I visited an integrator who builds assembly lines. They need an overhead scissor lift transfer machine. It hangs from a runway, takes a long workpiece off a stand, raises it and is towed with it to the next station. They fit each machine into one customer's hall and supply runway, tow, fence and controls themselves. Volume is six a year.

- **Work:** 500 kg, even end to end, 2.5 to 2.8 m long, 180 mm deep and 180 mm high. Its centre of mass lies up to 160 mm in front of its back face. It can be held only from beneath, outside its middle 1.6 m, with 100 mm free there. Behind it is free space to 150 mm below its underside. On the stand its underside is 2,280 mm below the runway's underside.
- **Motion:** 1,000 mm of lift in 6 s, 60,000 lifts a year. Loading may put the ends out of level by 10 mm and tilt the work across by 1.5°.
- **Runway:** two IPE 200 beams 2,375 mm apart, flanges 100 mm wide and 8.5 mm thick, ends already closed. The tow pulls at up to 1 m/s², within 60 mm of midway between the beams.
- **Room:** 800 mm along the runway; 1,100 mm outside one beam, 450 mm outside the other. Raised, nothing hangs over 1,600 mm below the runway. Empty mass at most 1,500 kg.
- **Safety:** no single failure may drop the load, lifting or travelling.
- **Supplies:** 400 V three-phase at 3.5 kW running, 24 V, air at 5 bar. The hall is dry and dusty. They want four spare switched air functions for their own tooling.
- **Delivery:** assembled, and able to roll on the floor.
- **Cost:** €40,000 to make.

We are a general machine builder: welding, turning, grinding, milling (table 1.5 m), sawing, profile cutting, sheet work and painting. Foundries, forges, moulders, heat treaters, gear cutters and the usual catalogue houses are within reach.

---

### What the site fixes

About 417 kg of carrier moves with the 500 kg of work, so the lift carries (500 + 417) × 9.81 = 9.0 kN. I add 30 mm of overtravel at each end, which makes 1,060 mm. At full overtravel only 699 mm remain between the two frames' facing sides. That gap decides how to lift.

| Lift | At the limits | Verdict |
|---|---|---|
| Cylinder on the scissors | 9.0 kN / tan 11.5° = 44 kN near the top; at 5 bar a 335 mm bore | too large, and it loads every pin |
| Two upright screws | 1,060 mm of stroke in a 699 mm gap | they pierce a frame |
| Two chains, scissors only guiding | 4.5 kN per chain at any height | chosen |

A telescopic mast would have to grow from 699 to 1,759 mm, which takes at least three sections. Two scissor crosses can be made from plate, pins and stock guides.

### A chain that never laps itself

A chain running over a sprocket leaves a loose metre of tail. I pin its end to the wheel instead, so the wheel must take up the whole lift in under one turn. That is 1,060 / 25.4 = 41.7 pitches, plus 3 already wound. Fifty teeth do it in 300°, at 202 mm pitch radius. The shaft lies 180 mm behind the middle, so the chains hang 22 mm in front of it, near the work's centre.

16B chain breaks at 60 kN, 13 times its share. One shaft line keeps both ends together. The payload adds 250 × 9.81 × 0.202 = 495 N m at the far wheel. Over 2,820 mm, a 60 mm shaft twists 0.014 rad, or 2.8 mm at the chain. A 40 mm shaft would give 14 mm and miss the limit.

### Torque for each motion

| Motion | Needs | Has |
|---|---|---|
| Lift shaft | 9.0 kN × 0.202 m = 1,820 N m | 20 N m × 83 × 25/14 × 0.87 = 2,580 N m |
| Holding brake | 1,820 / 148 = 12 N m | 32 N m |
| Feet, 90° in 1 s | 0.25 kg m² × 6.3 rad/s² = 1.6 N m, plus friction | 825 N × 49.5 mm = 41 N m |
| Lock pin | sliding friction only | 570 N |

The 3 kW gearmotor drives through a duplex chain. Its output turns at 17.2 rpm and the shaft at 9.65 rpm, which lifts 204 mm/s. The drive chain pulls 1,820 / 0.1267 = 14.4 kN against 177 kN breaking load. At its sprocket the shaft sees 43 MPa in torsion and 47 MPa in bending, before the keyways. The nearer hanger bearing takes about 6.7 kN; it is rated 52 kN. Two jack screws set the chain over 12 mm of take-up.

### Scissors that only guide

Arms of 1,950 mm fold from 48° to 11.5° while their sliders move 606 mm. Arms of 1,600 mm would need 874 mm and longer guides. Both chains hang in one plane, so only the scissors resist tilt across. With the load 200 mm from the foot posts, it sits 88 mm off the chains: 430 N m. Folded, this puts about 820 N m into each tie between front and rear arms. An 80 × 50 × 6 box tube would twist 0.26° and tilt the carrier about 1.0°, or 1.3° with the work against the toes; the posts add 0.24° there, and 1.54° is over the limit. The ties are therefore 120 × 60 × 6, 2.5 times as stiff: they twist 0.10° and tilt the carrier 0.4°. They sit 480 mm below the crossing, measured along the arms, where they clear the lock plate.

The pins turn in greased bronze bushes. The sliders use self-lubricating bronze with wipers, because of the dust.

### Feet beneath the work

Two feet, 2,375 mm apart, hang 230 mm under the carrier on upright posts. They point along the carrier while they come down behind the work, then swing 90° under it. A link joins them, so one air cylinder moves both together. The load has no moment about an upright post, so lost air doesn't open them.

Bending at the 36 mm foot seat is 2,452 N × 228 mm / 4,580 mm³ = 122 MPa with the work against the toes, hence 42CrMo4 and a 2 mm root radius. An acetal stop locates the work's back face, and a 5 mm toe guards its front.

### Keeping the load up

If drive chain, sprocket key or gearbox fails, an overspeed catch rated 2,200 N m locks the shaft. For travel, a plate on the carrier enters a fork under the top frame and a 24 mm pin is shot through its eye. The eye is 60 mm high, so the pin still enters when the chains have stretched; a dropped carrier falls 18 mm before it is caught. The plate has 4 mm of play to each side in the fork, which limits its sway under the towing force, 917 kg × 1 m/s² = 0.9 kN. The upper buffer sits in the same fork, so a stalled lift presses frame to frame.

### Frames, runway and money

Both frames are ladders of 130 × 130 × 6 tube. Its 106 mm flat takes the 100 mm clevis pads. A 10 mm wall would add about 250 kg and use up most of the mass margin.

Four trolleys carry flanged rollers on cheeks that bolt on from the side, so the closed runway needn't be opened. The tow pad lies 42.5 mm from midway.

At six a year, €40,000 rules out patterns and dies. Pieces are cut from plate, tube and bar, and anything with gears or rolling bearings is bought.

| Pieces | Material | Process and what it asks |
|---|---|---|
| Frames, trestle | S235 tube | sawn, welded; pads tapped afterwards |
| Arms | S355, 20 mm | plasma-cut; too long for the mill, so seats are jig-drilled and honed |
| Hangers, clevises, fork | S235, clevis feet S355 | cut, welded; fixed clevises and fork shimmed; these and the hangers dowelled once aligned |
| Lifting wheels, hubs | S355 | teeth milled, hubs turned; bored true after welding |
| Drive shaft, pins, posts | 42CrMo4 | turned; keyways and flats milled; drive shaft and scissor pins ground |
| Arm and post bushes | phosphor bronze | turned in one chucking |
| Feet, levers | S355 | flame- or plasma-cut, bored, broached |
| Line shaft | C45 | bought keyed shafting, 2,500 mm |

Gearmotor, catch, coupling, chains, sprockets, bearing units, slide blocks, rollers, cylinders, valves and sensors are also bought.

### Leads for someone else's cabinet

Motor, encoder and control cables each end in their own plug, coiled with two hoses on the frame's end for the integrator to lay. One cable and one hose follow the rear arms to the carrier, with slack behind the upper pivot. The valve manifold has five stations; the feet use one.

### Building and servicing

1. Weld, tap and paint the frames.
2. Fit trolleys, lock, guides and hangers to the top frame.
3. Fit the drive shaft, drive plate and gearmotor, then the line shaft.
4. Hang the arms.
5. Equip the carrier on a castored trestle, lower the top frame onto it and pin it.
6. Hang the chains while the crane holds the top frame, and level the carrier at their screwed anchors.
7. Raise the carrier, bolt in the props, set the machine on its trestle and only then release the crane. The props come out once the runway carries the machine.

Routine service is greasing the ten scissor pins and the lock fork, oiling the lifting chains, tensioning the drive chain and checking chain wear.

### Check against the brief

| Target | Result |
|---|---|
| 500 kg, 1,000 mm in 6 s | met: 4.9 s, and two ramps of 0.5 s add 0.5 s, which makes 5.4 s |
| Work 180 × 180 mm | met: 215 mm from stop to toe, 200 mm under the bumper |
| Held outside the middle 1.6 m; 100 mm free beneath, 150 mm behind | met: the swinging feet stay outside the middle 1,830 mm and reach 55 mm below the work, or 85 mm at the buffers; behind it, a limit switch reaches 102 mm, or 132 mm at the buffers |
| Stand height | met on nominal sizes, narrowly: feet stop 2,290 mm below the runway, so their toes swing in 5 mm under the work. Level, play and stopping error are to be measured against that, and the height trimmed at the screwed anchors |
| Ends within 10 mm | to be tested: 2.8 mm from twist; keyway and play add |
| Tilt within 1.5° | to be tested: the ties give 0.4° with the work near its stop and 1.3° / 2.5 = 0.52° if it lies against the toes. There the posts add 0.24°, which makes 0.76° and leaves 0.74° for pin play and the bending of the feet |
| 800 mm along runway | met: 720 mm, with the delivery coil off |
| 1,100 and 450 mm outside beams | met: 945 and 365 mm |
| 1,600 mm raised | met: 1,380 mm, at the limit switch |
| 1,500 kg | met on estimate, 1,120 kg; 15% growth still fits |
| Runway and tow point | tow point met: 42.5 mm off midway. Runway fit not shown: 1.5 mm play beside each flange makes 103 mm between the rims, but EN 10034 lets the flange be 104 mm wide. The beams and their spacing must be measured before the trolley blocks are cut to width. Sway under towing to be tested |
| No single failure drops the load | **missed**: the catch covers drive chain, sprocket keys and gearbox, but not the lift shaft, its coupling, the wheels' keys or a lifting chain. A broken foot or foot post drops the load at any time. The lock's shock is to be tested; the catch's shock on keys and chains, and whether the other track rollers hold if one breaks, are to be worked out |
| 3.5 kW running | met: 1.84 kW of lift / 0.87 / 0.85 = 2.5 kW; brake, valves and sensors run on 24 V, and the cylinders are sized for 5 bar |
| Four spare air functions | met: five valves, of which the feet use one |
| Rolls on the floor | **missed** without props, else to be tested: a 700 kg castor can take half of 1,190 kg, but chains can't prop the top frame up, and unfolded the machine stands 2.85 m tall on a trestle 0.97 m wide. It must be folded down and blocked: before release it needs props, bolted between the frames before the crane lets go |
| 60,000 lifts a year in dust | to be tested: bush and chain wear; fatigue at the shaft's keyways and the foot posts' seats must be calculated before release |
| €40,000 | not costed; cut plate, stock sections and bought units serve it, but shop hours and suppliers' prices must be added up before release |

The weak spots are the pieces with nothing behind them: the lift shaft, its coupling, the wheels' keys, the feet and their posts. If a lifting chain breaks in mid-lift, the other can carry 9 kN with a factor of 6.7, but the scissors must then hold the carrier's slant, which is unproven. People therefore stay outside the fence. Before release, each end of the carrier needs a load arrester that depends on neither shaft nor chain, and each end of the work a second foot on its own post, the two swinging apart. How far the arresters let the carrier drop, and how they wear over 60,000 lifts a year, is to be tested. Still to be worked out are the arresters' kind and track, the second feet's posts and links, and seats for the props, as the manifold, terminal boxes and hangers take up the frames' corners. The model doesn't have these changes yet: it has a single foot at each end of the work, and it lacks the props and the load arresters.

design.py (build123d, millimetres) builds the pieces and their assembly, and ends with product, the parts list, where each made piece names the folder of its shop programs. Its other words: bodies: what moves as one, the first standing still; joins: how the copies of a body hold; joints: a tree, each at 0 in the pose drawn; stops: copies that meet at the end of a range; loops: pins that close a linkage; couples: gears, screws, belts and cables; cables: drawn only; order: each copy with the way it comes from, and how far; show: about six seconds of the product at work; stands: false if it is held, hung or bolted down; mounted: what a wall, door or bench holds; carries: the load of its use; yearly: how many are made in a year; spec: the ratings, loads, sizes and flows of such a product; drives: what moves each axis; tools: tool points with their payload; unit: two parts of one bought reducer or screw; tolerances: datums, sizes and fits that matter, by piece. Part 1 of 5:

FILE: design.py
"""Overhead scissor lift transfer machine: two chains lift a carrier frame, two scissor crosses guide it."""

import math

from build123d import *


# X runs along the beams, 0 at the fixed pivots; the front is -Y.
X, Y, Z = Vector(1, 0, 0), Vector(0, 1, 0), Vector(0, 0, 1)
SIDES = (-1, 1)
PITCH = {4: 0.7, 5: 0.8, 6: 1, 8: 1.25, 10: 1.5, 12: 1.75, 16: 2, 20: 2.5}  # ISO coarse threads
CLEAR = {4: 4.5, 5: 5.5, 6: 6.6, 8: 9, 10: 11, 12: 13.5, 16: 18}  # clearance holes
FINE_M10, FINE_M16 = 1.25, 1.5
PORT_D, PORT_PITCH, PORT_DEEP = 9.73, 0.907, 7.5  # G1/8
LEAD_IN, EDGE_BREAK = 1, 0.3


def grid(dx, dy, x=0, y=0):
    return [(x + i * dx / 2, y + j * dy / 2) for i in SIDES for j in SIDES]


def mirrored(half):
    return half + [(-x, y) for x, y in reversed(half)]


# Scissors
ARM_L, ARM_W, ARM_T = 1950, 125, 20
ARM_END_R, ARM_TAPER = 38, 130
ARM_ANGLE = 48
ARM_OFFSET = 16  # each arm and its guide lie this far inside or outside their beam's middle
STROKE = 1000  # between the working heights
OVERTRAVEL, FINAL_LIMIT = 30, 6  # from each working height on to its buffer, and to its final limit switch
LIFT_TOP, TRAVEL = OVERTRAVEL + STROKE, 2 * OVERTRAVEL + STROKE
RISE = ARM_L * math.sin(math.radians(ARM_ANGLE))
SPREAD = ARM_L * math.cos(math.radians(ARM_ANGLE))
FOLDED_ANGLE = math.degrees(math.asin((RISE - TRAVEL) / ARM_L))
FOLDED_SPREAD = ARM_L * math.cos(math.radians(FOLDED_ANGLE))
ARM_PIVOTS = [(-ARM_L / 2, 0), (0, 0), (ARM_L / 2, 0)]
ARM_CLEATS = (-760, -300, 300, 760)  # on the backs of the rear arms
CLEAT_POSTS = (20 + 2 * ARM_OFFSET, 20)  # on the inner and the outer arm: cable and hose lie in one plane, clear behind both
TIE_AT, TIE_TUBE = 480, (120, 60, 6, 9)  # clear of the lock plate's neck; tubes: width, height, wall, corner
TIE_FLANGE, TIE_SCREWS = (150, 125, 10), grid(90, 90)
ARM_TIE_HOLES = [(TIE_AT + x, y) for x, y in TIE_SCREWS]

# Frames
TUBE, WALL = 130, 6
FRAME_TUBE = (TUBE, TUBE, WALL, 12)
WIDTH = 630
BEAM_Y = (WIDTH - TUBE) / 2
CROSS_L = WIDTH - 2 * TUBE
TOP_ENDS, CARRIER_ENDS = (-2455, 475), (-2430, 590)
TOP_L, CARRIER_L = TOP_ENDS[1] - TOP_ENDS[0], CARRIER_ENDS[1] - CARRIER_ENDS[0]
TOP_MID, CARRIER_MID = sum(TOP_ENDS) / 2, sum(CARRIER_ENDS) / 2
PIVOT_H = 155  # from a frame's face to its pins
CARRIER_LOW = 680
CARRIER_TOP = CARRIER_LOW + TUBE
LOW_PIN = CARRIER_TOP + PIVOT_H
HIGH_PIN = LOW_PIN + RISE
FRAME_LOW = HIGH_PIN + PIVOT_H
FRAME_TOP = FRAME_LOW + TUBE
INNER_Y, OUTER_Y = BEAM_Y - ARM_OFFSET, BEAM_Y + ARM_OFFSET
INNER_TIE_L, OUTER_TIE_L = (2 * y - ARM_T - 2 * TIE_FLANGE[2] for y in (INNER_Y, OUTER_Y))
CLEAT_Y = 150  # tapped holes in the cross members, which also vent them
VENT_D = 6
PAD_T, PLATE_R = 12, 5  # pads are tapped after welding; the holes run on through the tube under them, where they are left out
# The frames are longer than the mill's table: guides and feet are levelled on shim packs, and feet, hangers and drive plate are dowelled once aligned
SHIM_T = 2  # a pack's mean; each is made up from 0.1 to 4
SEAT_H = PAD_T + SHIM_T
DOWEL_D, DOWEL_L = 8, 24

# Pivots
PIN_D, RUN_PLAY, PRESS = 30, 0.1, 0.05  # pressing a bush in takes half the play
ARM_SEAT_D = 36
ARM_BUSH = [(48, 5.7), (ARM_SEAT_D + PRESS, 9)]  # turned pieces: (diameter, length) of each step
CLEVIS_GAP, CHEEK_T, CHEEK_R, CHEEK_W = 33, 12, 35, 90
CLEVIS_W = CLEVIS_GAP + 2 * CHEEK_T
CROSS_W = 2 * ARM_OFFSET + ARM_T + 2 * ARM_BUSH[0][1]  # over the bushes of two crossed arms
PIN_HEAD, PIN_GROOVE, END_PLAY = (42, 6), (28.6, 1.6), 0.5  # groove for DIN 471 30 x 1.5
PIVOT_PIN, CENTRE_PIN = ([PIN_HEAD, (PIN_D - RUN_PLAY, grip + END_PLAY), PIN_GROOVE, (PIN_D - RUN_PLAY, 4)] for grip in (CLEVIS_W, CROSS_W))
NIPPLE_DEEP, GREASE_D = 8, 3
PIN_FLAT, KEEPER, KEEPER_PLAY = 17, (14, 40, 8), 0.3  # a flat on the head lies against a keeper on the cheek, so the pin turns only in its bushes
FOOT_PAD, FOOT_PLATE, FOOT_SCREWS, FOOT_DOWELS = (170, 100, PAD_T), (170, 110, 12), grid(136, 64), [(-68, 0), (68, 0)]
FOOT_TOP = SEAT_H + FOOT_PLATE[2]
FIXED_CHEEK_H = PIVOT_H - FOOT_TOP

# Slider guides: SK30 supports, blocks with self-lubricating bronze bushes
GUIDE_D = 30
SUPPORT_H, SUPPORT_T, SUPPORT_FOOT = 42, 28, 12
SUPPORT_PAD, SUPPORT_SCREWS = (50, 90, PAD_T), [(0, -32), (0, 32)]
BLOCK_H, BLOCK_L, BLOCK_W, BLOCK_WING, BLOCK_SCREWS = 30, 72, 92, 49, grid(48, 76)
GUIDE_H = SEAT_H + SUPPORT_H
SLIDER_PLATE = (110, 100, 12)
SLIDER_CHEEK_H = PIVOT_H - GUIDE_H - BLOCK_H - SLIDER_PLATE[2]
BUFFER_D, BUFFER_L = 48, 15
SUPPORT_X = (-2050, -SPREAD + BLOCK_L / 2 + BUFFER_L + SUPPORT_T / 2)
GUIDE_L = 845

# Trolleys, for two runway beams across the machine
TROLLEY_X, TROLLEY_Y = (-2090, 285), 170
TROLLEY_PAD, TROLLEY_BLOCK = (190, 270, PAD_T), (120, 230, 50)
TROLLEY_SCREWS, TROLLEY_SINK = grid(70, 200), (18, 10)
TROLLEY_CHEEK, TROLLEY_CHEEK_T = [(130, 0), (130, 135), (-15, 135), (-130, 25), (-130, 0)], 25
TROLLEY_BOLTS, TROLLEY_BOLT_DEEP = [(-80, 25), (0, 25), (80, 25)], 24
ROLLER_AT, ROLLER_STUD_D = (55, 98), 24  # KR62 track roller
RUNWAY_W, RUNWAY_PLAY, ROLLER_RIM_D = 100, 1.5, 74  # the rollers' rims run beside the runway beam's flange

# Lift drive
SHAFT_Y, SHAFT_DROP, SHAFT_D, SHAFT_FIT = 180, 285, 60, 0.04  # the shaft lies at the back, so that the chains hang over the carrier's middle
SHAFT_Z = FRAME_LOW - SHAFT_DROP
SHAFT_KEY = (18, 11, 80, 7, 4.4)  # DIN 6885: width, height, length, depth in shaft and in hub
WHEEL_X = (-2320, 500)
LIFT_CHAIN = (25.4, 15.88, 17.02, 8.28, 21, 38)  # 16B-1: pitch, roller, inner width, pin, plate height, pin length
WHEEL_TEETH, WHEEL_D, WHEEL_T = 50, 416, 15
WHEEL_R = LIFT_CHAIN[0] / 2 / math.sin(math.pi / WHEEL_TEETH)
CHAIN_Y = SHAFT_Y - WHEEL_R
WOUND_LINKS, HANGING_LINKS, TAIL_LINKS = 3, 54, 11  # wound and hanging make an odd number, for a connecting link at each end; the tail never reaches the wheel
CHAIN_HOLE, CHAIN_EYE_W = 8.5, 25  # an eye fills its connecting link
WHEEL_LUG_R, LUG_BUSH_D = 13, 15  # DIN 179 bush
SEAT_PLAY, FLANK_ANGLE, TOOTH_LEAD = 0.2, 28, 2
LIFT_PER_DEGREE = WHEEL_TEETH * LIFT_CHAIN[0] / 360
SHAFT_TURN = TRAVEL / LIFT_PER_DEGREE
WHEEL_BORE = 110
HUB_L, HUB_SCREW_AT = 80, 57
HUB = [(WHEEL_BORE - 0.1, WHEEL_T), (140, HUB_L - WHEEL_T)]
BEARING_BOLTS, BEARING_FLANGE_T, SHAFT_HOLE = grid(143, 143), 20, 76  # UCF212
HANGER_BACK = 80  # from a wheel to the face of its hanger
HANGER_W, HANGER_T, HANGER_BELOW = 220, 25, 95
HANGER_PAD, HANGER_FLANGE, HANGER_FLANGE_AT = (230, 250, PAD_T), (146, 250, 15), 36
HANGER_PAD_SHIFT = (HANGER_PAD[0] - HANGER_FLANGE[0]) / 2
HANGER_SCREWS, HANGER_DOWELS = [(x, y) for x in (-5, 50) for y in (-65, 0, 65)], [(55, -105), (55, 105)]
HANGER_PAD_SCREWS, HANGER_PAD_DOWELS = ([(x - HANGER_PAD_SHIFT, y) for x, y in points] for points in (HANGER_SCREWS, HANGER_DOWELS))
HANGER_ABOVE = SHAFT_DROP - PAD_T - HANGER_FLANGE[2]
GUSSET, GUSSET_T, GUSSET_Y = [(0, 0), (0, -155), (10, -155), (65, -10), (65, 0)], 12, 97
OUTRIGGER_L, OUTRIGGER_Y = 180, (-70, BEAM_Y)  # two lengths of frame tube carry the drive pad
DRIVE_PAD, DRIVE_PAD_Y = (470, 150, 20), sum(OUTRIGGER_Y) / 2
DRIVE_PLATE_X, DRIVE_PLATE_T = TOP_ENDS[1] + OUTRIGGER_L + DRIVE_PAD[2], 20
DRIVE_PLATE = [(145, 425), (-50, 425), (-90, 470), (-315, 470), (-405, 355), (-475, 225), (-505, 90), (-470, -230), (-60, -230), (120, -95), (120, 200), (145, 275)]  # (y, z) about the shaft
DRIVE_PAD_SCREWS, DRIVE_PAD_DOWELS = [(y, z) for y in (-175, 0, 175) for z in (-35, 35)], [(-135, 0), (135, 0)]
DRIVE_PLATE_SCREWS, DRIVE_PLATE_DOWELS = ([(y + DRIVE_PAD_Y - SHAFT_Y, z + SHAFT_DROP + TUBE / 2) for y, z in points] for points in (DRIVE_PAD_SCREWS, DRIVE_PAD_DOWELS))
DRIVE_CHAIN, STRAND_PITCH = (31.75, 19.05, 19.05, 9.54, 28, 40), 35.8  # ANSI 100-2
PINION_TEETH, SPROCKET_TEETH, DRIVE_LINKS = 14, 25, 34
PINION_HUB_D, SPROCKET_HUB_D = 104, 110
SPROCKET_X, SPROCKET_T = 626, 18
SPROCKET_W = STRAND_PITCH + SPROCKET_T
GEAR_Y, GEAR_RATIO, MOTOR_DROP = -223.2, 83, 65  # the chain's length sets the centres
GEAR_X = DRIVE_PLATE_X + DRIVE_PLATE_T
GEAR_FLANGE, GEAR_BOLTS, GEAR_HOLE, WASHER_T = (236, 400, 30), grid(190, 365), 130, 3
GEAR_SLACKEN, GEAR_TAKE_UP = 4, 12  # the gearmotor slides in slots, far enough for 2% of chain wear
GEAR_SLOT_L, GEAR_SLOT_Y = GEAR_SLACKEN + GEAR_TAKE_UP, GEAR_Y + (GEAR_SLACKEN - GEAR_TAKE_UP) / 2
GEAR_PLATE_BOLTS, GEAR_SLOTS = ([(y + middle, z) for y, z in GEAR_BOLTS] for middle in (GEAR_Y, GEAR_SLOT_Y))
JACK_BLOCK, JACK_BLOCK_Y, JACK_Z, JACK_L = (60, 46, 20), -85, 150, 65  # two jack screws hold the gearmotor against the chain's pull
CATCH_W, CATCH_L = 190, 90
COUPLING_X, COUPLING, SHAFT_GAP = 105, [(100, 34), (125, 106), (100, 34)], 4
KEY_FROM_END = 45
COUPLING_SCREWS = (18, 156)
DRIVE_SHAFT_X = COUPLING_X + SHAFT_GAP / 2
DRIVE_SHAFT = [(SHAFT_D - SHAFT_FIT, 683), (11.98, 30)]  # the thin end carries the encoder
SPROCKET_KEY_AT = SPROCKET_X + (SPROCKET_W - HUB_L) / 2 - DRIVE_SHAFT_X
DRIVE_KEYS = [(KEY_FROM_END, 0), (WHEEL_X[1] + (HUB_L - WHEEL_T) / 2 - DRIVE_SHAFT_X, 0), (SPROCKET_KEY_AT, 90), (SPROCKET_KEY_AT, 270), (GEAR_X + CATCH_L / 2 - DRIVE_SHAFT_X, 0)]  # along, round
LINE_SHAFT = [(SHAFT_D - SHAFT_FIT, 2500)]  # longer than the mill's table, so it is stock keyed shafting, its keyway to the back
LINE_SHAFT_X = COUPLING_X - SHAFT_GAP / 2 - LINE_SHAFT[0][1]
LINE_KEYS = [(KEY_FROM_END, 0), (LINE_SHAFT[0][1] - KEY_FROM_END, 0)]
ENCODER_STAND, ENCODER_ARM = 15, 80
ANCHOR_PAD, ANCHOR_PAD_SHIFT, ANCHOR_BOSS = (100, 70, PAD_T), 20, [(40, 40)]
ANCHOR, ANCHOR_THREAD = [(20, 54), (16, 5), (32, 36)], 20
ANCHOR_EYE_AT, ANCHOR_FLAT = 83, 26
ANCHOR_PIN_Z = SHAFT_Z - HANGING_LINKS * LIFT_CHAIN[0]

# Supply lines, coiled on a peg
COIL_R, COIL_TURNS, COIL_STEP, COIL_STRAND = 365, (6, 4), 16, 18
COIL_X, COIL_Y, COIL_Z = GEAR_X + 85, 58, SHAFT_Z + 125
PLUG_AT, PLUG_GRIP = (-15, -500, 30), 40  # the control cable's loose end, about the coil
METAL_PLUGS, METAL_PLUG_GRIP = [((388, -210, 24), 12), ((388, -210, -24), 8)], 20  # ends and diameters of the motor's and the encoder's cable
PEG = [(16, 16), (12.5, 4), (30, 130), (45, 20)]
PEG_AT = (COIL_Y - SHAFT_Y, COIL_Z - SHAFT_Z + COIL_R - ((COIL_TURNS[1] - 1) * COIL_STEP + COIL_STRAND + PEG[2][0]) / 2)

# Fall lock and upper stop
FORK_FLANGE, FORK_SHIFT = (170, 290, FOOT_PLATE[2]), 20
FORK_FLANGE_SCREWS, FORK_FLANGE_DOWELS = ([(x, y - FORK_SHIFT) for x, y in points] for points in (FOOT_SCREWS, FOOT_DOWELS))
FORK_H, FORK_GAP = 155, 28  # the greased cheeks keep the lock plate within the top switches' range
FORK_CHEEK = [(-150, FORK_H), (-130, -38), (45, -38), (110, 110), (110, FORK_H)]
TOP_BUFFER, TOP_BUFFER_SCREWS = (100, 70, FORK_GAP), [(-25, 132), (25, 132)]  # in the fork's root, where the lock plate's nose meets it
LOCK_X, LOCK_Y, LOCK_Z = -860, -55, FRAME_LOW - FOOT_TOP - FORK_H
LOCK_PLATE_Z = CARRIER_TOP + FOOT_TOP
LOCK_EYE_H, LOCK_NOSE = LOCK_Z - LIFT_TOP - LOCK_PLATE_Z, FORK_H - TOP_BUFFER[1] - OVERTRAVEL
LOCK_NECK, LOCK_EYE = 76, (60, 36)  # the eye is an upright slot, so the pin enters at any load
LOCK_PLATE, LOCK_PLATE_T = mirrored([(105, 110), (240, 0), (330, 0), (285, 195), (93, 290), (LOCK_NECK / 2, 345), (LOCK_NECK / 2, LOCK_EYE_H + LOCK_NOSE)]), 20
NOSE_LEAD, NOSE_ANGLE = 4, 30  # a bevel on each face leads the nose into the fork
LOCK_RIB, LOCK_RIB_X = (16, 170, 12), 270
LOCK_FEET_X, LOCK_FEET_Y = (LOCK_X - 285, LOCK_X + 285), -30
TOP_SWITCHES = [(-20, LOCK_NOSE), (20, LOCK_NOSE + FINAL_LIMIT)]  # in the rear cheek; the nose trips them at the working height and at the final limit
LOCK_BORE, LOCK_STROKE = 24, 50
LOCK_GUIDE, LOCK_GUIDE_SCREWS, LOCK_GUIDE_SINK = [(70, 70)], [(-24, 0), (24, 0)], (11, 20)
LOCK_PIN, LOCK_PIN_DEEP = [(LOCK_BORE - 0.1, 73)], 21
LOCK_CYLINDER_L, LOCK_ROD_OUT, LOCK_CYLINDER_SCREWS, LOCK_SCREW_DEEP = 95, 7, grid(38, 38), 17  # ISO 21287, bore 40

# Holders
HOLDER_X, HOLDER_Y, HOLDER_SWING = (-2140, 235), 90, 90
SLEEVE, SLEEVE_BORE, SLEEVE_HOLE = [(70, 146)], 48, 70.4
POST_D, FOOT_SEAT_D, LEVER_SEAT_D, SEAT_FIT = 40, 36, 32, 0.05
FOOT_ROOT_R, JOURNAL_ROOT_R = 2, 1  # at the two loaded shoulders
HOLDER_BUSH = [(60, 4), (SLEEVE_BORE + PRESS, 30)]  # the room between each pair is packed with grease
HOLDER_KEY = (10, 8, 22, 5, 3.3)  # DIN 6885
FOOT_DROP, FOOT_W, FOOT_H = 230, 60, 45
FOOT = [(32, 0), (-248, 0), (-254, 5), (-270, 5), (-270, -22), (-40, -FOOT_H), (32, -FOOT_H)]  # the toe keeps the work on in a stop
LEVER_H, LEVER_T, LEVER_ANGLE = 115, 30, 225
LINK_ARM, CYLINDER_ARM, LEVER_HUB_R, LEVER_END_R = 100, 70, 34, 20
BUSH_OUT = (SLEEVE[0][1] - TUBE) / 2 + HOLDER_BUSH[0][1]
THRUST_SPACER, THRUST_BORE = [(55, LEVER_H - BUSH_OUT)], 41
POST = [(20, 26), (16, 5), (FOOT_SEAT_D - SEAT_FIT, FOOT_H - 1), (45, FOOT_DROP - BUSH_OUT - END_PLAY), (POST_D - RUN_PLAY, END_PLAY + BUSH_OUT + TUBE + LEVER_H),
        (LEVER_SEAT_D - SEAT_FIT, LEVER_T - 1), (16, 5), (20, 26)]
POST_FOOT_AT, POST_LEVER_AT = sum(l for _, l in POST[:3]), sum(l for _, l in POST[:5])
POST_KEYS = [(FOOT_SEAT_D, POST_FOOT_AT - FOOT_H / 2, 0), (LEVER_SEAT_D, POST_LEVER_AT + LEVER_T / 2 - 0.5, 0)]  # seat, along, round
POST_ROOTS = [(POST[2][0], POST_FOOT_AT, FOOT_ROOT_R), (POST[4][0], POST_LEVER_AT - POST[4][1], JOURNAL_ROOT_R)]  # diameter, along, radius
EYE_L, EYE_BALL_W, EYE_THREAD = 64, 21, 28  # ISO 12240-4 K rod end, bore 16
LINK_SPACER, CYLINDER_SPACER = 4, 19
LINK_Z = CARRIER_TOP + LEVER_H + LEVER_T + LINK_SPACER + EYE_BALL_W / 2
LINK_D, LINK_WALL, LINK_ENGAGE = 28, 3, 22
LINK_SLEEVE_D, LINK_SLEEVE_WALL, LINK_SLEEVE_L, LINK_SLEEVE_AT = 35, 3.4, 125, 235
LINK_STUD = [(16, 36), (13, 4), (LINK_D, 30), (LINK_D - 2 * LINK_WALL - 0.3, 20)]
LINK_STUD_OUT = sum(l for _, l in LINK_STUD[:3])
LINK_L = HOLDER_X[1] - HOLDER_X[0] - 2 * (EYE_L - LINK_ENGAGE + LINK_STUD_OUT)
CYLINDER_X, CYLINDER_STROKE, CYLINDER_EYE_T = -150, 100, 25
CYLINDER_REACH = CYLINDER_ARM * math.sin(math.radians(HOLDER_SWING / 2))
CYLINDER_Y, CYLINDER_H = HOLDER_Y + CYLINDER_REACH, LEVER_H - CYLINDER_SPACER - EYE_BALL_W / 2
CYLINDER_SPAN = HOLDER_X[1] + CYLINDER_REACH - CYLINDER_X
CYLINDER_PORTS, REED_AT = (48, 232), (95, 185)
CYLINDER_POST, CYLINDER_POST_DEEP = [(40, CYLINDER_H - CYLINDER_EYE_T / 2 - PAD_T)], 21
STUD_PAD = (60, 60, PAD_T)
WORK_STOP_X, WORK_STOP, WORK_STOP_DEEP = -1505, [(65, 250)], 42
WAND_AT, WAND_DROP, WAND_L, WAND_ANGLE = (-598, 145), 185, 170, 135  # the stem hangs behind the stop; the wand lies level and aslant, so that the work bends it from below or from the front
BUMPER_AT = (-2388, -35)

TOP_CROSS_X = (TROLLEY_X[0], -1480, LOCK_X, -300, 260)
CARRIER_CROSS_X = (WORK_STOP_X, *LOCK_FEET_X, CYLINDER_X)

# Boxes, valves and sensors
BOX_W, BOX_H, BOX_D, BOX_R, SHEET_T = 250, 210, 78, 4, 2
BOX_RIM, LID_T, LID_BORDER, LID_SCREWS = 20, 5, 11, grid(BOX_W - 16, BOX_H - 16)
GASKET_W, GASKET_T = 6, 4.5  # squeezed by a third
GLAND_HOLE, GLAND_Z = 20.4, 36  # M20 glands
TOP_GLANDS = (64, 28, -8, -44, -80)  # heights in the left wall
CARRIER_GLANDS = [(-85, -75), (-85, -40), (85, -75), (85, -40), (85, -5)]  # in the back
BOX_SCREWS, STRIP_SCREWS, STRIP_Z = (-80, 80), [(0, -72), (0, 72)], 10
EARTH_X, LID_EARTH_X, TRAY_EARTH, EARTH_STUD_L, LUG_T, SEAL_T = 50, 70, (-70, 50), 10, 0.8, 1
TOP_BOX_X, CARRIER_BOX_X, BOX_BACK = 250, 360, 228
VALVE_PITCH, VALVES, VALVE_L, VALVE_BASE_H = 44, 5, 110, 50
VALVE_SCREWS, VALVE_H, VALVE_CAP_H = [(0, -27), (0, 1)], 48, 20
MANIFOLD_AT, MANIFOLD_PLATE = (-2226, -232), (280, 160, 8)
MANIFOLD_SCREWS, MANIFOLD_PLATE_SCREWS = grid(176, 126), [(-122, -45), (122, -45)]
LOCK_VALVE_X, LOCK_VALVE_SCREWS = -1275, [(0, -63), (0, 63)]
HUB_BOX_X, HUB_BOX_L, HUB_BOX_SCREWS, HUB_BOX_PORTS = -1635, 160, (-71, 71), range(-54, 55, 18)
RANGER_X, RANGER_SCREWS = -2237, [(0, -30), (0, 30)]
# The edge of the upper front block trips the bottom switch, that of the rear one the final limit
PROXIMITY_X = [round(BLOCK_L / 2 - math.sqrt(ARM_L ** 2 - (RISE - lift) ** 2)) for lift in (OVERTRAVEL, OVERTRAVEL - FINAL_LIMIT)]
PROXIMITY_D, PROXIMITY_PITCH, PROXIMITY_L = 18, 1, 50
BLOCK_GAP, TOP_SWITCH_RECESS = 2, 0.5  # set by the nuts: the bottom switches from the aluminium blocks, the top ones behind their cheek's face
PROXIMITY_REACH = OUTER_Y - BLOCK_W / 2 - BLOCK_GAP - CROSS_L / 2
SENSOR_SHIFT = 8  # each way, in slots
SENSOR_PLATE, SENSOR_HOLE, SENSOR_AT, SENSOR_SCREWS = (40, 150, 4), 18.5, -GUIDE_H, (30, 60)  # heights about the frame's underside
BACK_CLEAT_X = 330

# Tapped holes in the side members: place, way out of the wall, thread
BOX_TAPS = [*[(x, 6) for x in BOX_SCREWS], (EARTH_X, 5)]
TOP_FRONT_TAPS = [*[((LOCK_VALVE_X + y - TOP_MID, 0, TUBE / 2), Z, 6) for _, y in LOCK_VALVE_SCREWS],
                  *[((HUB_BOX_X + x - TOP_MID, 0, TUBE / 2), Z, 6) for x in HUB_BOX_SCREWS],
                  *[((RANGER_X - TOP_MID, y, -TUBE / 2), -Z, 6) for _, y in RANGER_SCREWS],
                  *[((PROXIMITY_X[0] - TOP_MID, TUBE / 2, h - TUBE / 2), Y, 6) for h in SENSOR_SCREWS]]
TOP_REAR_TAPS = [*[((TOP_MID - TOP_BOX_X + x, BEAM_Y - BOX_BACK - GLAND_Z, -TUBE / 2), -Z, d) for x, d in BOX_TAPS],
                 *[((TOP_MID - PROXIMITY_X[1], TUBE / 2, h - TUBE / 2), Y, 6) for h in SENSOR_SCREWS],
                 ((TOP_MID - BACK_CLEAT_X, -TUBE / 2, 0), -Y, 6)]
CARRIER_FRONT_TAPS = [*[((CARRIER_BOX_X + x - CARRIER_MID, BEAM_Y - BOX_BACK - GLAND_Z, TUBE / 2), Z, d) for x, d in BOX_TAPS],
                      *[((MANIFOLD_AT[0] + x - CARRIER_MID, MANIFOLD_AT[1] + y + BEAM_Y, TUBE / 2), Z, 6) for x, y in MANIFOLD_PLATE_SCREWS]]

# Assembly trestle
TRESTLE_AT, TRESTLE_L, TRESTLE_W, TRESTLE_BAR = (-900, 35), 1450, 970, 50
TRESTLE_TUBE, TRESTLE_CAP = (TRESTLE_BAR, TRESTLE_BAR, 4, 8), (104, 85, 12)
CASTOR_PLATE, CASTOR_SCREWS = (100, 85, 6), grid(80, 60)
CASTOR_H, TRESTLE_RAIL_Z = 128, 195
LEG_L = CARRIER_LOW - CASTOR_H - TRESTLE_CAP[2]

# Catalogue units: DIN 471 30 x 1.5, DIN 71412 A M8
EXTERNAL_CIRCLIP_T = 1.5  # ring thickness
EXTERNAL_CIRCLIP_LUG = 5  # height of the lugs, across the ring
EXTERNAL_CIRCLIP_B = 3.5  # ring's width opposite the gap
EXTERNAL_CIRCLIP_HOLE = 2  # plier holes
EXTERNAL_CIRCLIP_WIDE = 4  # width of a lug, along the ring
EXTERNAL_CIRCLIP_GROOVE = 28.6  # groove diameter
EXTERNAL_CIRCLIP_GAP = 4.2  # gap between the lugs, fitted
GREASE_NIPPLE_D = 8  # thread, major diameter
GREASE_NIPPLE_DEEP = 5.5  # length of the thread
GREASE_NIPPLE_AF = 9  # hexagon, across flats
GREASE_NIPPLE_BODY = 3  # height of the hexagon
GREASE_NIPPLE_ANGLE = 0  # the head's lean from the thread's axis
GREASE_NIPPLE_Z = 3  # height at which the head's axis leaves the thread's
GREASE_NIPPLE_OUT = 0  # along the head's axis to its foot
GREASE_NIPPLE_HEAD = 6.5  # diameter of the head's bead, which the coupler grips


# Features that many pieces share; each works on the part being built

def at(place, way=Z, x_dir=None):
    """A location whose z points along way."""
    way = Vector(way)
    x_dir = x_dir or (Y if abs(way.X) > 0.9 else X)
    return Plane(origin=place, x_dir=x_dir - way * way.dot(x_dir), z_dir=way).location


def length(steps):
    return sum(l for _, l in steps)


def rod(place, way, d, long, mode=Mode.ADD):
    with Locations(at(place, way)):
        Cylinder(d / 2, long, align=(Align.CENTER, Align.CENTER, Align.MIN), mode=mode)


def drill(place, way, d, deep):
    rod(place, way, d, deep, Mode.SUBTRACT)


def block(x, y, z, place=(0, 0, 0), mode=Mode.ADD):
    with Locations(place):
        Box(x, y, z, align=(Align.CENTER, Align.CENTER, Align.MIN), mode=mode)


def hexagon(flats, z, high, mode=Mode.ADD):
    with BuildSketch(Plane.XY.offset(z)) as section:
        RegularPolygon(flats / 2, 6, major_radius=False)
    extrude(section.sketch, amount=high, mode=mode)


def holes(points, d):
    with Locations(*points):
        Hole(d / 2)


def seat_bore(top, d, lead_in=EDGE_BREAK):
    with Locations((0, 0, top)):
        CounterSinkHole(d / 2, d / 2 + lead_in, counter_sink_angle=90)


def slab(size, radius, z=0, mode=Mode.ADD):
    with BuildSketch(Plane.XY.offset(z)) as section:
        RectangleRounded(size[0], size[1], radius)
    extrude(section.sketch, amount=size[2], mode=mode)


def spin(profile, place=Location(), mode=Mode.ADD):
    """Revolves (radius, z) points about the z of place."""
    with BuildPart(mode=Mode.PRIVATE) as solid:
        with BuildSketch(Plane.XZ):
            Polygon(*profile, align=None)
        revolve(axis=Axis.Z)
    add(solid.part.moved(place), mode=mode)


def core_depth(d, deep, pitch=None):
    """Full depth of the tap drill under a blind thread."""
    return deep + 3 * (pitch or PITCH[d])


def blind_thread(place, way, d, deep, pitch=None, core=None):
    r, core = (d - (pitch or PITCH[d])) / 2, core or core_depth(d, deep, pitch)
    spin([(0, 0), (d / 2, 0), (d / 2, deep), (r, deep), (r, core), (0, core + 0.6 * r)], at(place, way), Mode.SUBTRACT)


def contour(steps):
    """(radius, z) along stepped round stock, with a lead-in at both ends and on each shoulder of over two millimetres."""
    points, z = [], 0
    for k, (d, long) in enumerate(steps):
        before, after = (steps[j][0] if 0 <= j < len(steps) else 0 for j in (k - 1, k + 1))
        points += [(d / 2 - LEAD_IN, z), (d / 2, z + LEAD_IN)] if d - before > 4 else [(d / 2, z)]
        z += long
        points += [(d / 2, z - LEAD_IN), (d / 2 - LEAD_IN, z)] if d - after > 4 else [(d / 2, z)]
    return points


def turn(steps, bore=0):
    """Stepped round stock along z from 0, bored through with a lead-in at each mouth."""
    top, r, c = length(steps), bore / 2, LEAD_IN / 2
    spin(contour(steps) + ([(r + c, top), (r, top - c), (r, c), (r + c, 0)] if bore else [(0, top), (0, 0)]))


def key_seat(key, d, along, angle):
    """Where a key's underside lies on a shaft about z."""
    return Rot(0, 0, angle) * at((d / 2 - key[3], 0, along), X, Z)


def shaft_keyway(key, d, along, angle):
    with BuildSketch(Plane(key_seat(key, d, along, angle))) as slot:
        SlotOverall(key[2], key[0])
    extrude(slot.sketch, amount=key[1], mode=Mode.SUBTRACT)


def hub_keyway(key, d, z, long, angle=0):
    reach = d / 2 + key[4]
    block(reach, key[0], long, Rot(0, 0, angle) * Pos(reach / 2, 0, z), Mode.SUBTRACT)


def tooth_gap(roller, pitch_r, tip_r):
    """The gap on +x: a flank's outer end, where it meets the roller's seat, and the seat's floor."""
    seat, lean = roller / 2 + SEAT_PLAY, math.radians(FLANK_ANGLE)
    meet = (pitch_r - seat * math.sin(lean), seat * math.cos(lean))
    return (tip_r, meet[1] + (tip_r - meet[0]) * math.tan(lean)), meet, (pitch_r - seat, 0)


def cut_teeth(chain, teeth, tip_r, z, thick, first=0):
    out, meet, floor = tooth_gap(chain[1], chain[0] / 2 / math.sin(math.pi / teeth), tip_r)
    with BuildSketch() as gap:
        with BuildLine():
            ThreePointArc(meet, floor, (meet[0], -meet[1]))
            Polyline((meet[0], -meet[1]), (out[0], -out[1]), out, meet)
        make_face()
    with BuildSketch(Plane.XY.offset(z)) as gaps:
        with Locations(*[Rot(0, 0, k * 360 / teeth) for k in range(first, teeth)]):
            add(gap.sketch)
    extrude(gaps.sketch, amount=thick, dir=Z, mode=Mode.SUBTRACT)


def flat(size, *patterns):
    """A rectangular plate on z = 0; each pattern is (points, diameter)."""
    with BuildPart() as piece:
        slab(size, PLATE_R)
        for points, d in patterns:
            holes(points, d)
    return piece.part


def profiled(outline, thick, *patterns):
    with BuildPart() as piece:
        with BuildSketch() as blank:
            Polygon(*outline, align=None)
            fillet(blank.vertices(), PLATE_R)
        extrude(amount=thick, dir=Z)
        for points, d in patterns:
            holes(points, d)
    return piece.part


def box_tube(section, long, mitred=False, wall_holes=()):
    """Hollow section along x; mitres leave its -y side the longer."""
    w, h, wall, corner = section
    with BuildPart() as piece:
        with BuildSketch(Plane.YZ):
            RectangleRounded(w, h, corner)
            RectangleRounded(w - 2 * wall, h - 2 * wall, corner - wall, mode=Mode.SUBTRACT)
        extrude(amount=long / 2, both=True)
        for s in SIDES if mitred else ():
            split(bisect_by=Plane(origin=(s * long / 2, -w / 2, 0), z_dir=(-s, -1, 0)))
        for place, way, d in wall_holes:
            drill(place, -way, d, wall)
    return piece.part


def round_tube(d, bore, long):
    with BuildPart() as piece:
        with BuildSketch():
            Circle(d / 2)
            Circle(bore / 2, mode=Mode.SUBTRACT)
        extrude(amount=long)
    return piece.part


def turned(steps, bore=0):
    with BuildPart() as piece:
        turn(steps, bore)
    return piece.part


def vent(section, x=0):
    return [((x, 0, -section[1] / 2), -Z, VENT_D)]


# Frames

CROSS_TAPS = [((s * CLEAT_Y, 0, TUBE / 2), Z, 6) for s in SIDES]


def make_top_front_member():
    return box_tube(FRAME_TUBE, TOP_L, True, TOP_FRONT_TAPS)


def make_top_rear_member():
    return box_tube(FRAME_TUBE, TOP_L, True, TOP_REAR_TAPS)


def make_carrier_front_member():
    return box_tube(FRAME_TUBE, CARRIER_L, True, CARRIER_FRONT_TAPS)


def make_carrier_rear_member():
    return box_tube(FRAME_TUBE, CARRIER_L, True)


def make_end_member():
    return box_tube(FRAME_TUBE, WIDTH, True, vent(FRAME_TUBE, CLEAT_Y))


def make_cross_member():
    return box_tube(FRAME_TUBE, CROSS_L, False, CROSS_TAPS + vent(FRAME_TUBE, CLEAT_Y))


def make_holder_member():
    return box_tube(FRAME_TUBE, CROSS_L, False, [((HOLDER_Y, 0, s * TUBE / 2), Z * s, SLEEVE_HOLE) for s in SIDES] + vent(FRAME_TUBE, -CLEAT_Y))


def make_outrigger():
    return box_tube(FRAME_TUBE, OUTRIGGER_L, False, vent(FRAME_TUBE))


def make_foot_pad():
    return flat(FOOT_PAD, (FOOT_SCREWS, 10), (FOOT_DOWELS, DOWEL_D))


def make_foot_shim():
    return flat((*FOOT_PAD[:2], SHIM_T), (FOOT_SCREWS + FOOT_DOWELS, CLEAR[10]))


def make_support_shim():
    return flat((*SUPPORT_PAD[:2], SHIM_T), (SUPPORT_SCREWS, CLEAR[8]))


def make_support_pad():
    return flat(SUPPORT_PAD, (SUPPORT_SCREWS, 8))


def make_hanger_pad():
    return flat(HANGER_PAD, (HANGER_PAD_SCREWS, 10), (HANGER_PAD_DOWELS, DOWEL_D))


def make_trolley_pad():
    return flat(TROLLEY_PAD, (TROLLEY_SCREWS, 10))


def make_drive_pad():
    return flat(DRIVE_PAD, (DRIVE_PAD_SCREWS, 16), (DRIVE_PAD_DOWELS, DOWEL_D))


def make_anchor_pad():
    return flat(ANCHOR_PAD)


def make_stud_pad():
    return flat(STUD_PAD, ([(0, 0)], 12))


# Trolleys

def make_trolley_block():
    w, long, high = TROLLEY_BLOCK
    with BuildPart() as piece:
        block(w, long, high)
        with Locations(*[(x, y, high) for x, y in TROLLEY_SCREWS]):
            CounterBoreHole(CLEAR[10] / 2, TROLLEY_SINK[0] / 2, TROLLEY_SINK[1])
        for s in SIDES:
            for y, z in TROLLEY_BOLTS:
                blind_thread((s * w / 2, y, z), X * -s, 16, TROLLEY_BOLT_DEEP)
    return piece.part


def make_trolley_cheek():
    return profiled(TROLLEY_CHEEK, TROLLEY_CHEEK_T, (TROLLEY_BOLTS, CLEAR[16]), ([ROLLER_AT], ROLLER_STUD_D))


# Scissors

def arm(cleats=()):
    with BuildPart() as piece:
        with BuildSketch():
            tip, waist = ARM_L / 2, ARM_L / 2 - ARM_TAPER
            Polygon(*mirrored([(waist, -ARM_W / 2), (tip, -ARM_END_R), (tip, ARM_END_R), (waist, ARM_W / 2)]), align=None)
            with Locations((-tip, 0), (tip, 0)):
                Circle(ARM_END_R)
        extrude(amount=ARM_T)
        holes(ARM_PIVOTS, ARM_SEAT_D)
        holes(ARM_TIE_HOLES, 12)
        for x in cleats:
            holes([(x, 0)], 6)
    return piece.part


def make_front_arm():
    return arm()


def make_rear_arm():
    return arm(ARM_CLEATS)


def make_arm_bush():
    return turned(ARM_BUSH, PIN_D)


def make_inner_tie():
    return box_tube(TIE_TUBE, INNER_TIE_L, False, vent(TIE_TUBE))


def make_outer_tie():
    return box_tube(TIE_TUBE, OUTER_TIE_L, False, vent(TIE_TUBE))


def make_tie_flange():
    return flat(TIE_FLANGE, (TIE_SCREWS, CLEAR[12]))


PIVOT_OUTLETS = [PIN_HEAD[1] + CLEVIS_W / 2]
CENTRE_OUTLETS = [PIN_HEAD[1] + CROSS_W / 2 + s * ARM_OFFSET for s in SIDES]


def greased_pin(steps, outlets, kept=False):
    """Grease runs from a nipple in the head to the gap between each arm's two bushes."""
    with BuildPart() as piece:
        turn(steps)
        blind_thread((0, 0, 0), Z, GREASE_NIPPLE_D, NIPPLE_DEEP, core=outlets[-1] + GREASE_D)
        for z in outlets:
            drill((0, 0, z), X, GREASE_D, PIN_D)
        if kept:
            block(PIN_D, *PIN_HEAD, (PIN_FLAT + PIN_D / 2, 0, 0), Mode.SUBTRACT)
    return piece.part


def make_pivot_pin():
    return greased_pin(PIVOT_PIN, PIVOT_OUTLETS, kept=True)


def make_pin_keeper():
    return flat(KEEPER)


def make_centre_pin():
    return greased_pin(CENTRE_PIN, CENTRE_OUTLETS)


def cheek(high):
    with BuildPart() as piece:
        with BuildSketch():
            Polygon(*mirrored([(CHEEK_W / 2, -high), (CHEEK_R, 0)]), align=None)
            Circle(CHEEK_R)
        extrude(amount=CHEEK_T)
        seat_bore(CHEEK_T, PIN_D)
    return piece.part


def make_fixed_cheek():
    return cheek(FIXED_CHEEK_H)


def make_slider_cheek():
    return cheek(SLIDER_CHEEK_H)


def make_foot_plate():
    return flat(FOOT_PLATE, (FOOT_SCREWS, CLEAR[10]), (FOOT_DOWELS, DOWEL_D))


def make_slider_plate():
    return flat(SLIDER_PLATE, (BLOCK_SCREWS, 6))


def make_guide_shaft():
    return turned([(GUIDE_D, GUIDE_L)])


# Lift drive

def make_hanger_plate():
    outline = mirrored([(HANGER_W / 2, -HANGER_BELOW), (HANGER_W / 2, HANGER_ABOVE)])
    return profiled(outline, HANGER_T, ([(0, 0)], SHAFT_HOLE), (BEARING_BOLTS, 16))


def make_hanger_flange():
    return flat(HANGER_FLANGE, (HANGER_SCREWS, CLEAR[10]), (HANGER_DOWELS, DOWEL_D))


def make_hanger_gusset():
    return profiled(GUSSET, GUSSET_T)


def make_drive_plate():
    with BuildPart() as piece:
        add(profiled(DRIVE_PLATE, DRIVE_PLATE_T, ([(0, 0)], SHAFT_HOLE), ([(GEAR_SLOT_Y, 0)], GEAR_HOLE),
                     (DRIVE_PLATE_SCREWS, CLEAR[16]), (DRIVE_PLATE_DOWELS, DOWEL_D), (BEARING_BOLTS + [PEG_AT], 16)))
        with BuildSketch():
            with Locations(*GEAR_SLOTS):
                SlotCenterToCenter(GEAR_SLOT_L, CLEAR[16])
        extrude(amount=DRIVE_PLATE_T, mode=Mode.SUBTRACT)
    return piece.part


def make_jack_block():
    return flat(JACK_BLOCK, ([(0, 0)], 12))


def wheel_disc():
    with BuildSketch() as disc:
        Circle(WHEEL_D / 2)
        with Locations((WHEEL_R, 0)):
            Circle(WHEEL_LUG_R)
        fillet(disc.vertices().filter_by(lambda corner: abs(corner.Y) > 1), 7)
    return disc.sketch


def make_lifting_wheel():
    """One tooth gap is left as a lug, for the chain's last pin."""
    with BuildPart() as piece:
        extrude(wheel_disc(), amount=WHEEL_T)
        chamfer(piece.edges().filter_by(Plane.XY), TOOTH_LEAD)
        cut_teeth(LIFT_CHAIN, WHEEL_TEETH, WHEEL_D / 2, 0, WHEEL_T, first=1)
        with Locations((0, 0, WHEEL_T), at((0, 0, 0), -Z)):
            CounterSinkHole(WHEEL_BORE / 2, (WHEEL_BORE + LEAD_IN) / 2, counter_sink_angle=90)
        holes([(WHEEL_R, 0)], LUG_BUSH_D)
    return piece.part


def make_wheel_hub():
    with BuildPart() as piece:
        turn(HUB, SHAFT_D)
        hub_keyway(SHAFT_KEY, SHAFT_D, 0, HUB_L)
        drill((0, 0, HUB_SCREW_AT), X, 12, HUB[-1][0])
    return piece.part


def make_drive_shaft():
    with BuildPart() as piece:
        turn(DRIVE_SHAFT)
        for along, angle in DRIVE_KEYS:
            shaft_keyway(SHAFT_KEY, SHAFT_D, along, angle)
    return piece.part


def make_line_shaft():
    wide, _, _, deep, _ = SHAFT_KEY
    with BuildPart() as piece:
        turn(LINE_SHAFT)
        block(2 * deep, wide, length(LINE_SHAFT), (SHAFT_D / 2, 0, 0), Mode.SUBTRACT)
    return piece.part


def make_anchor_boss():
    with BuildPart() as piece:
        turn(ANCHOR_BOSS)
        holes([(0, 0)], ANCHOR_THREAD)
    return piece.part


def make_chain_anchor():
    with BuildPart() as piece:
        turn(ANCHOR)
        head = ANCHOR[-1][0]
        for s in SIDES:
            block(head, head, ANCHOR_FLAT, (s * (CHAIN_EYE_W + head) / 2, 0, length(ANCHOR) - ANCHOR_FLAT), Mode.SUBTRACT)
        drill((-head / 2, 0, ANCHOR_EYE_AT), X, CHAIN_HOLE, head)
    return piece.part


def make_coil_peg():
    return turned(PEG)


# Fall lock

def make_lock_plate():
    with BuildPart() as piece:
        with BuildSketch() as blank:
            Polygon(*LOCK_PLATE, align=None)
            fillet(blank.vertices().filter_by_position(Axis.Y, 1, LOCK_EYE_H), 25)
            fillet(blank.vertices().group_by(Axis.Y)[-1], PLATE_R)
            with Locations((0, LOCK_EYE_H)):
                SlotOverall(*LOCK_EYE, rotation=90, mode=Mode.SUBTRACT)
        extrude(amount=LOCK_PLATE_T)
        tip, run_out = LOCK_EYE_H + LOCK_NOSE, NOSE_LEAD / math.tan(math.radians(NOSE_ANGLE))
        with BuildSketch(Plane.YZ):
            Polygon((tip - run_out, 0), (tip, 0), (tip, NOSE_LEAD), align=None)
            Polygon((tip - run_out, LOCK_PLATE_T), (tip, LOCK_PLATE_T - NOSE_LEAD), (tip, LOCK_PLATE_T), align=None)
        extrude(amount=LOCK_NECK, both=True, mode=Mode.SUBTRACT)
    return piece.part


def make_lock_rib():
    return flat(LOCK_RIB)


def make_fork_flange():
    return flat(FORK_FLANGE, (FORK_FLANGE_SCREWS, CLEAR[10]), (FORK_FLANGE_DOWELS, DOWEL_D))


def make_fork_cheek():
    return profiled(FORK_CHEEK, CHEEK_T, ([(0, 0)], LOCK_BORE), (TOP_BUFFER_SCREWS, CLEAR[8]), (LOCK_GUIDE_SCREWS, 6))


def make_rear_fork_cheek():
    return profiled(FORK_CHEEK, CHEEK_T, ([(0, 0)], LOCK_BORE), (TOP_BUFFER_SCREWS, 8), (TOP_SWITCHES, PROXIMITY_D))


def make_top_buffer():
    """In the fork cheeks' coordinates."""
    with BuildPart() as piece:
        block(*TOP_BUFFER, (0, FORK_H - TOP_BUFFER[1] / 2, 0))
        holes(TOP_BUFFER_SCREWS, CLEAR[8])
    return piece.part


def make_lock_guide():
    top = length(LOCK_GUIDE)
    with BuildPart() as piece:
        turn(LOCK_GUIDE, LOCK_BORE)
        with Locations(*[(x, y, top) for x, y in LOCK_GUIDE_SCREWS]):
            CounterBoreHole(CLEAR[6] / 2, LOCK_GUIDE_SINK[0] / 2, LOCK_GUIDE_SINK[1])
        for x, y in LOCK_CYLINDER_SCREWS:
            blind_thread((x, y, top), -Z, 5, LOCK_SCREW_DEEP)
    return piece.part


def make_lock_pin():
    with BuildPart() as piece:
        turn(LOCK_PIN)
        blind_thread((0, 0, 0), Z, 10, LOCK_PIN_DEEP, FINE_M10)
    return piece.part


# Holders

def make_holder_sleeve():
    return turned(SLEEVE, SLEEVE_BORE)


def make_holder_bush():
    return turned(HOLDER_BUSH, POST_D)


def make_holder_post():
    with BuildPart() as piece:
        turn(POST)
        for _, along, radius in POST_ROOTS:
            fillet(piece.edges().filter_by(GeomType.CIRCLE).filter_by_position(Axis.Z, along - 0.1, along + 0.1).sort_by(SortBy.RADIUS)[0], radius)
        for key in POST_KEYS:
            shaft_keyway(HOLDER_KEY, *key)
    return piece.part


def make_thrust_spacer():
    return turned(THRUST_SPACER, THRUST_BORE)


def make_holder_foot():
    with BuildPart() as piece:
        with BuildSketch(Plane.XZ) as side:
            Polygon(*FOOT, align=None)
            fillet(side.vertices(), PLATE_R)
        extrude(amount=FOOT_W / 2, both=True)
        seat_bore(0, FOOT_SEAT_D, FOOT_ROOT_R)
        hub_keyway(HOLDER_KEY, FOOT_SEAT_D, -FOOT_H, FOOT_H, 180)
    return piece.part


LEVER_PINS = [(r * math.cos(math.radians(LEVER_ANGLE - 180)), r * math.sin(math.radians(LEVER_ANGLE - 180))) for r in (LINK_ARM, -CYLINDER_ARM)]


def make_holder_lever():
    """Its keyway, on +x, points the way of the foot."""
    with BuildPart() as piece:
        with BuildSketch(Plane.XY.rotated((0, 0, LEVER_ANGLE - 180))):
            upper = [(LINK_ARM, LEVER_END_R), (LEVER_END_R, LEVER_HUB_R), (-LEVER_END_R, LEVER_HUB_R), (-CYLINDER_ARM, LEVER_END_R)]
            Polygon(*upper, *[(x, -y) for x, y in reversed(upper)], align=None)
            with Locations((LINK_ARM, 0), (-CYLINDER_ARM, 0)):
                Circle(LEVER_END_R)
        extrude(amount=LEVER_T)
        seat_bore(LEVER_T, LEVER_SEAT_D)
        hub_keyway(HOLDER_KEY, LEVER_SEAT_D, 0, LEVER_T)
        holes(LEVER_PINS, 16)
    return piece.part


def make_link_tube():
    return round_tube(LINK_D, LINK_D - 2 * LINK_WALL, LINK_L)


def make_link_sleeve():
    return round_tube(LINK_SLEEVE_D, LINK_SLEEVE_D - 2 * LINK_SLEEVE_WALL, LINK_SLEEVE_L)


def make_link_stud():
    return turned(LINK_STUD)


def make_cylinder_post():
    with BuildPart() as piece:
        turn(CYLINDER_POST)
        blind_thread((0, 0, length(CYLINDER_POST)), -Z, 12, CYLINDER_POST_DEEP)
    return piece.part


def make_work_stop():
    with BuildPart() as piece:
        turn(WORK_STOP)
        blind_thread((0, 0, 0), Z, 12, WORK_STOP_DEEP)
    return piece.part


# Brackets

def make_manifold_plate():
    return flat(MANIFOLD_PLATE, (MANIFOLD_SCREWS, 6), (MANIFOLD_PLATE_SCREWS, CLEAR[6]))


def make_sensor_plate():
    with BuildPart() as piece:
        with BuildSketch():
            RectangleRounded(*SENSOR_PLATE[:2], PLATE_R)
            with Locations(*[(0, h) for h in SENSOR_SCREWS]):
                SlotCenterToCenter(2 * SENSOR_SHIFT, CLEAR[6], mode=Mode.SUBTRACT)
        extrude(amount=SENSOR_PLATE[2])
        holes([(0, SENSOR_AT)], SENSOR_HOLE)
    return piece.part


# Trestle

def make_trestle_leg():
    return box_tube(TRESTLE_TUBE, LEG_L)


def make_trestle_long_rail():
    return box_tube(TRESTLE_TUBE, TRESTLE_L - 2 * TRESTLE_BAR, False, vent(TRESTLE_TUBE))


def make_trestle_short_rail():
    return box_tube(TRESTLE_TUBE, TRESTLE_W - 2 * TRESTLE_BAR, False, vent(TRESTLE_TUBE))


def make_castor_plate():
    return flat(TRESTLE_CAP, (CASTOR_SCREWS, 8))


# Standard parts

def cap_screw(d, long):
    head, key = {4: (7, 3), 5: (8.5, 4), 6: (10, 5), 8: (13, 6), 10: (16, 8), 12: (18, 10), 16: (24, 14)}[d]  # ISO 4762
    with BuildPart() as piece:
        rod((0, 0, 0), Z, head, d)
        rod((0, 0, 0), -Z, d, long)
        hexagon(key, d / 2, d / 2, Mode.SUBTRACT)
    return piece.part


def hexagon_bolt(d, long):
    flats, high = {12: (18, 7.5), 16: (24, 10)}[d]  # ISO 4017
    with BuildPart() as piece:
        hexagon(flats, 0, high)
        rod((0, 0, 0), -Z, d, long)
    return piece.part


def set_screw(d, long):
    with BuildPart() as piece:
        rod((0, 0, 0), -Z, d, long)
        hexagon(d / 2, -d / 2, d / 2, Mode.SUBTRACT)
    return piece.part


def threaded_rod(d, long):
    with BuildPart() as piece:
        rod((0, 0, 0), -Z, d, long)
    return piece.part


def nut(d, flats, high):
    with BuildPart() as piece:
        hexagon(flats, 0, high)
        holes([(0, 0)], d)
    return piece.part


def make_lock_nut():
    with BuildPart() as piece:
        hexagon(30, 0, 18)
        spin([(0, 18), (14.1, 18), (14.1, 22), (12, 24), (0, 24)])
        holes([(0, 0)], 20)
    return piece.part


def parallel_key(key):
    with BuildPart() as piece:
        with BuildSketch():
            SlotOverall(key[2], key[0])
        extrude(amount=key[1])
        chamfer(piece.edges().filter_by(Plane.XY), 0.5)
    return piece.part


def make_shoulder_screw():
    with BuildPart() as piece:
        rod((0, 0, 0), Z, 24, 11)
        rod((0, 0, 0), -Z, 15.95, CYLINDER_EYE_T)
        rod((0, 0, -CYLINDER_EYE_T), -Z, 12, 18)
        hexagon(8, 5, 6, Mode.SUBTRACT)
    return piece.part

def make_external_circlip_ring():
    inner = EXTERNAL_CIRCLIP_GROOVE / 2  # it sits on the groove's floor
    across = EXTERNAL_CIRCLIP_GAP / 2 + EXTERNAL_CIRCLIP_WIDE / 2  # from the middle to a plier hole
    with BuildPart() as ring:
        with BuildSketch() as flat:
            with Locations((0, 0.2 * EXTERNAL_CIRCLIP_B)):
                Circle(inner + 0.8 * EXTERNAL_CIRCLIP_B)  # off centre: the ring thins towards its lugs
            with Locations((-across, -0.6 * inner), (across, -0.6 * inner)):
                Rectangle(EXTERNAL_CIRCLIP_WIDE, inner + EXTERNAL_CIRCLIP_LUG, align=(Align.CENTER, Align.MAX))
            Circle(inner + EXTERNAL_CIRCLIP_LUG, mode=Mode.INTERSECT)
            Circle(inner, mode=Mode.SUBTRACT)
            Rectangle(EXTERNAL_CIRCLIP_GAP, inner + 2 * EXTERNAL_CIRCLIP_LUG, align=(Align.CENTER, Align.MAX), mode=Mode.SUBTRACT)
            fillet(flat.vertices(), 0.15 * EXTERNAL_CIRCLIP_B)
            down = math.sqrt((inner + EXTERNAL_CIRCLIP_LUG - EXTERNAL_CIRCLIP_HOLE) ** 2 - across**2)
            with Locations((-across, -down), (across, -down)):
                Circle(EXTERNAL_CIRCLIP_HOLE / 2, mode=Mode.SUBTRACT)  # for the pliers
        extrude(amount=EXTERNAL_CIRCLIP_T)
    return ring.part
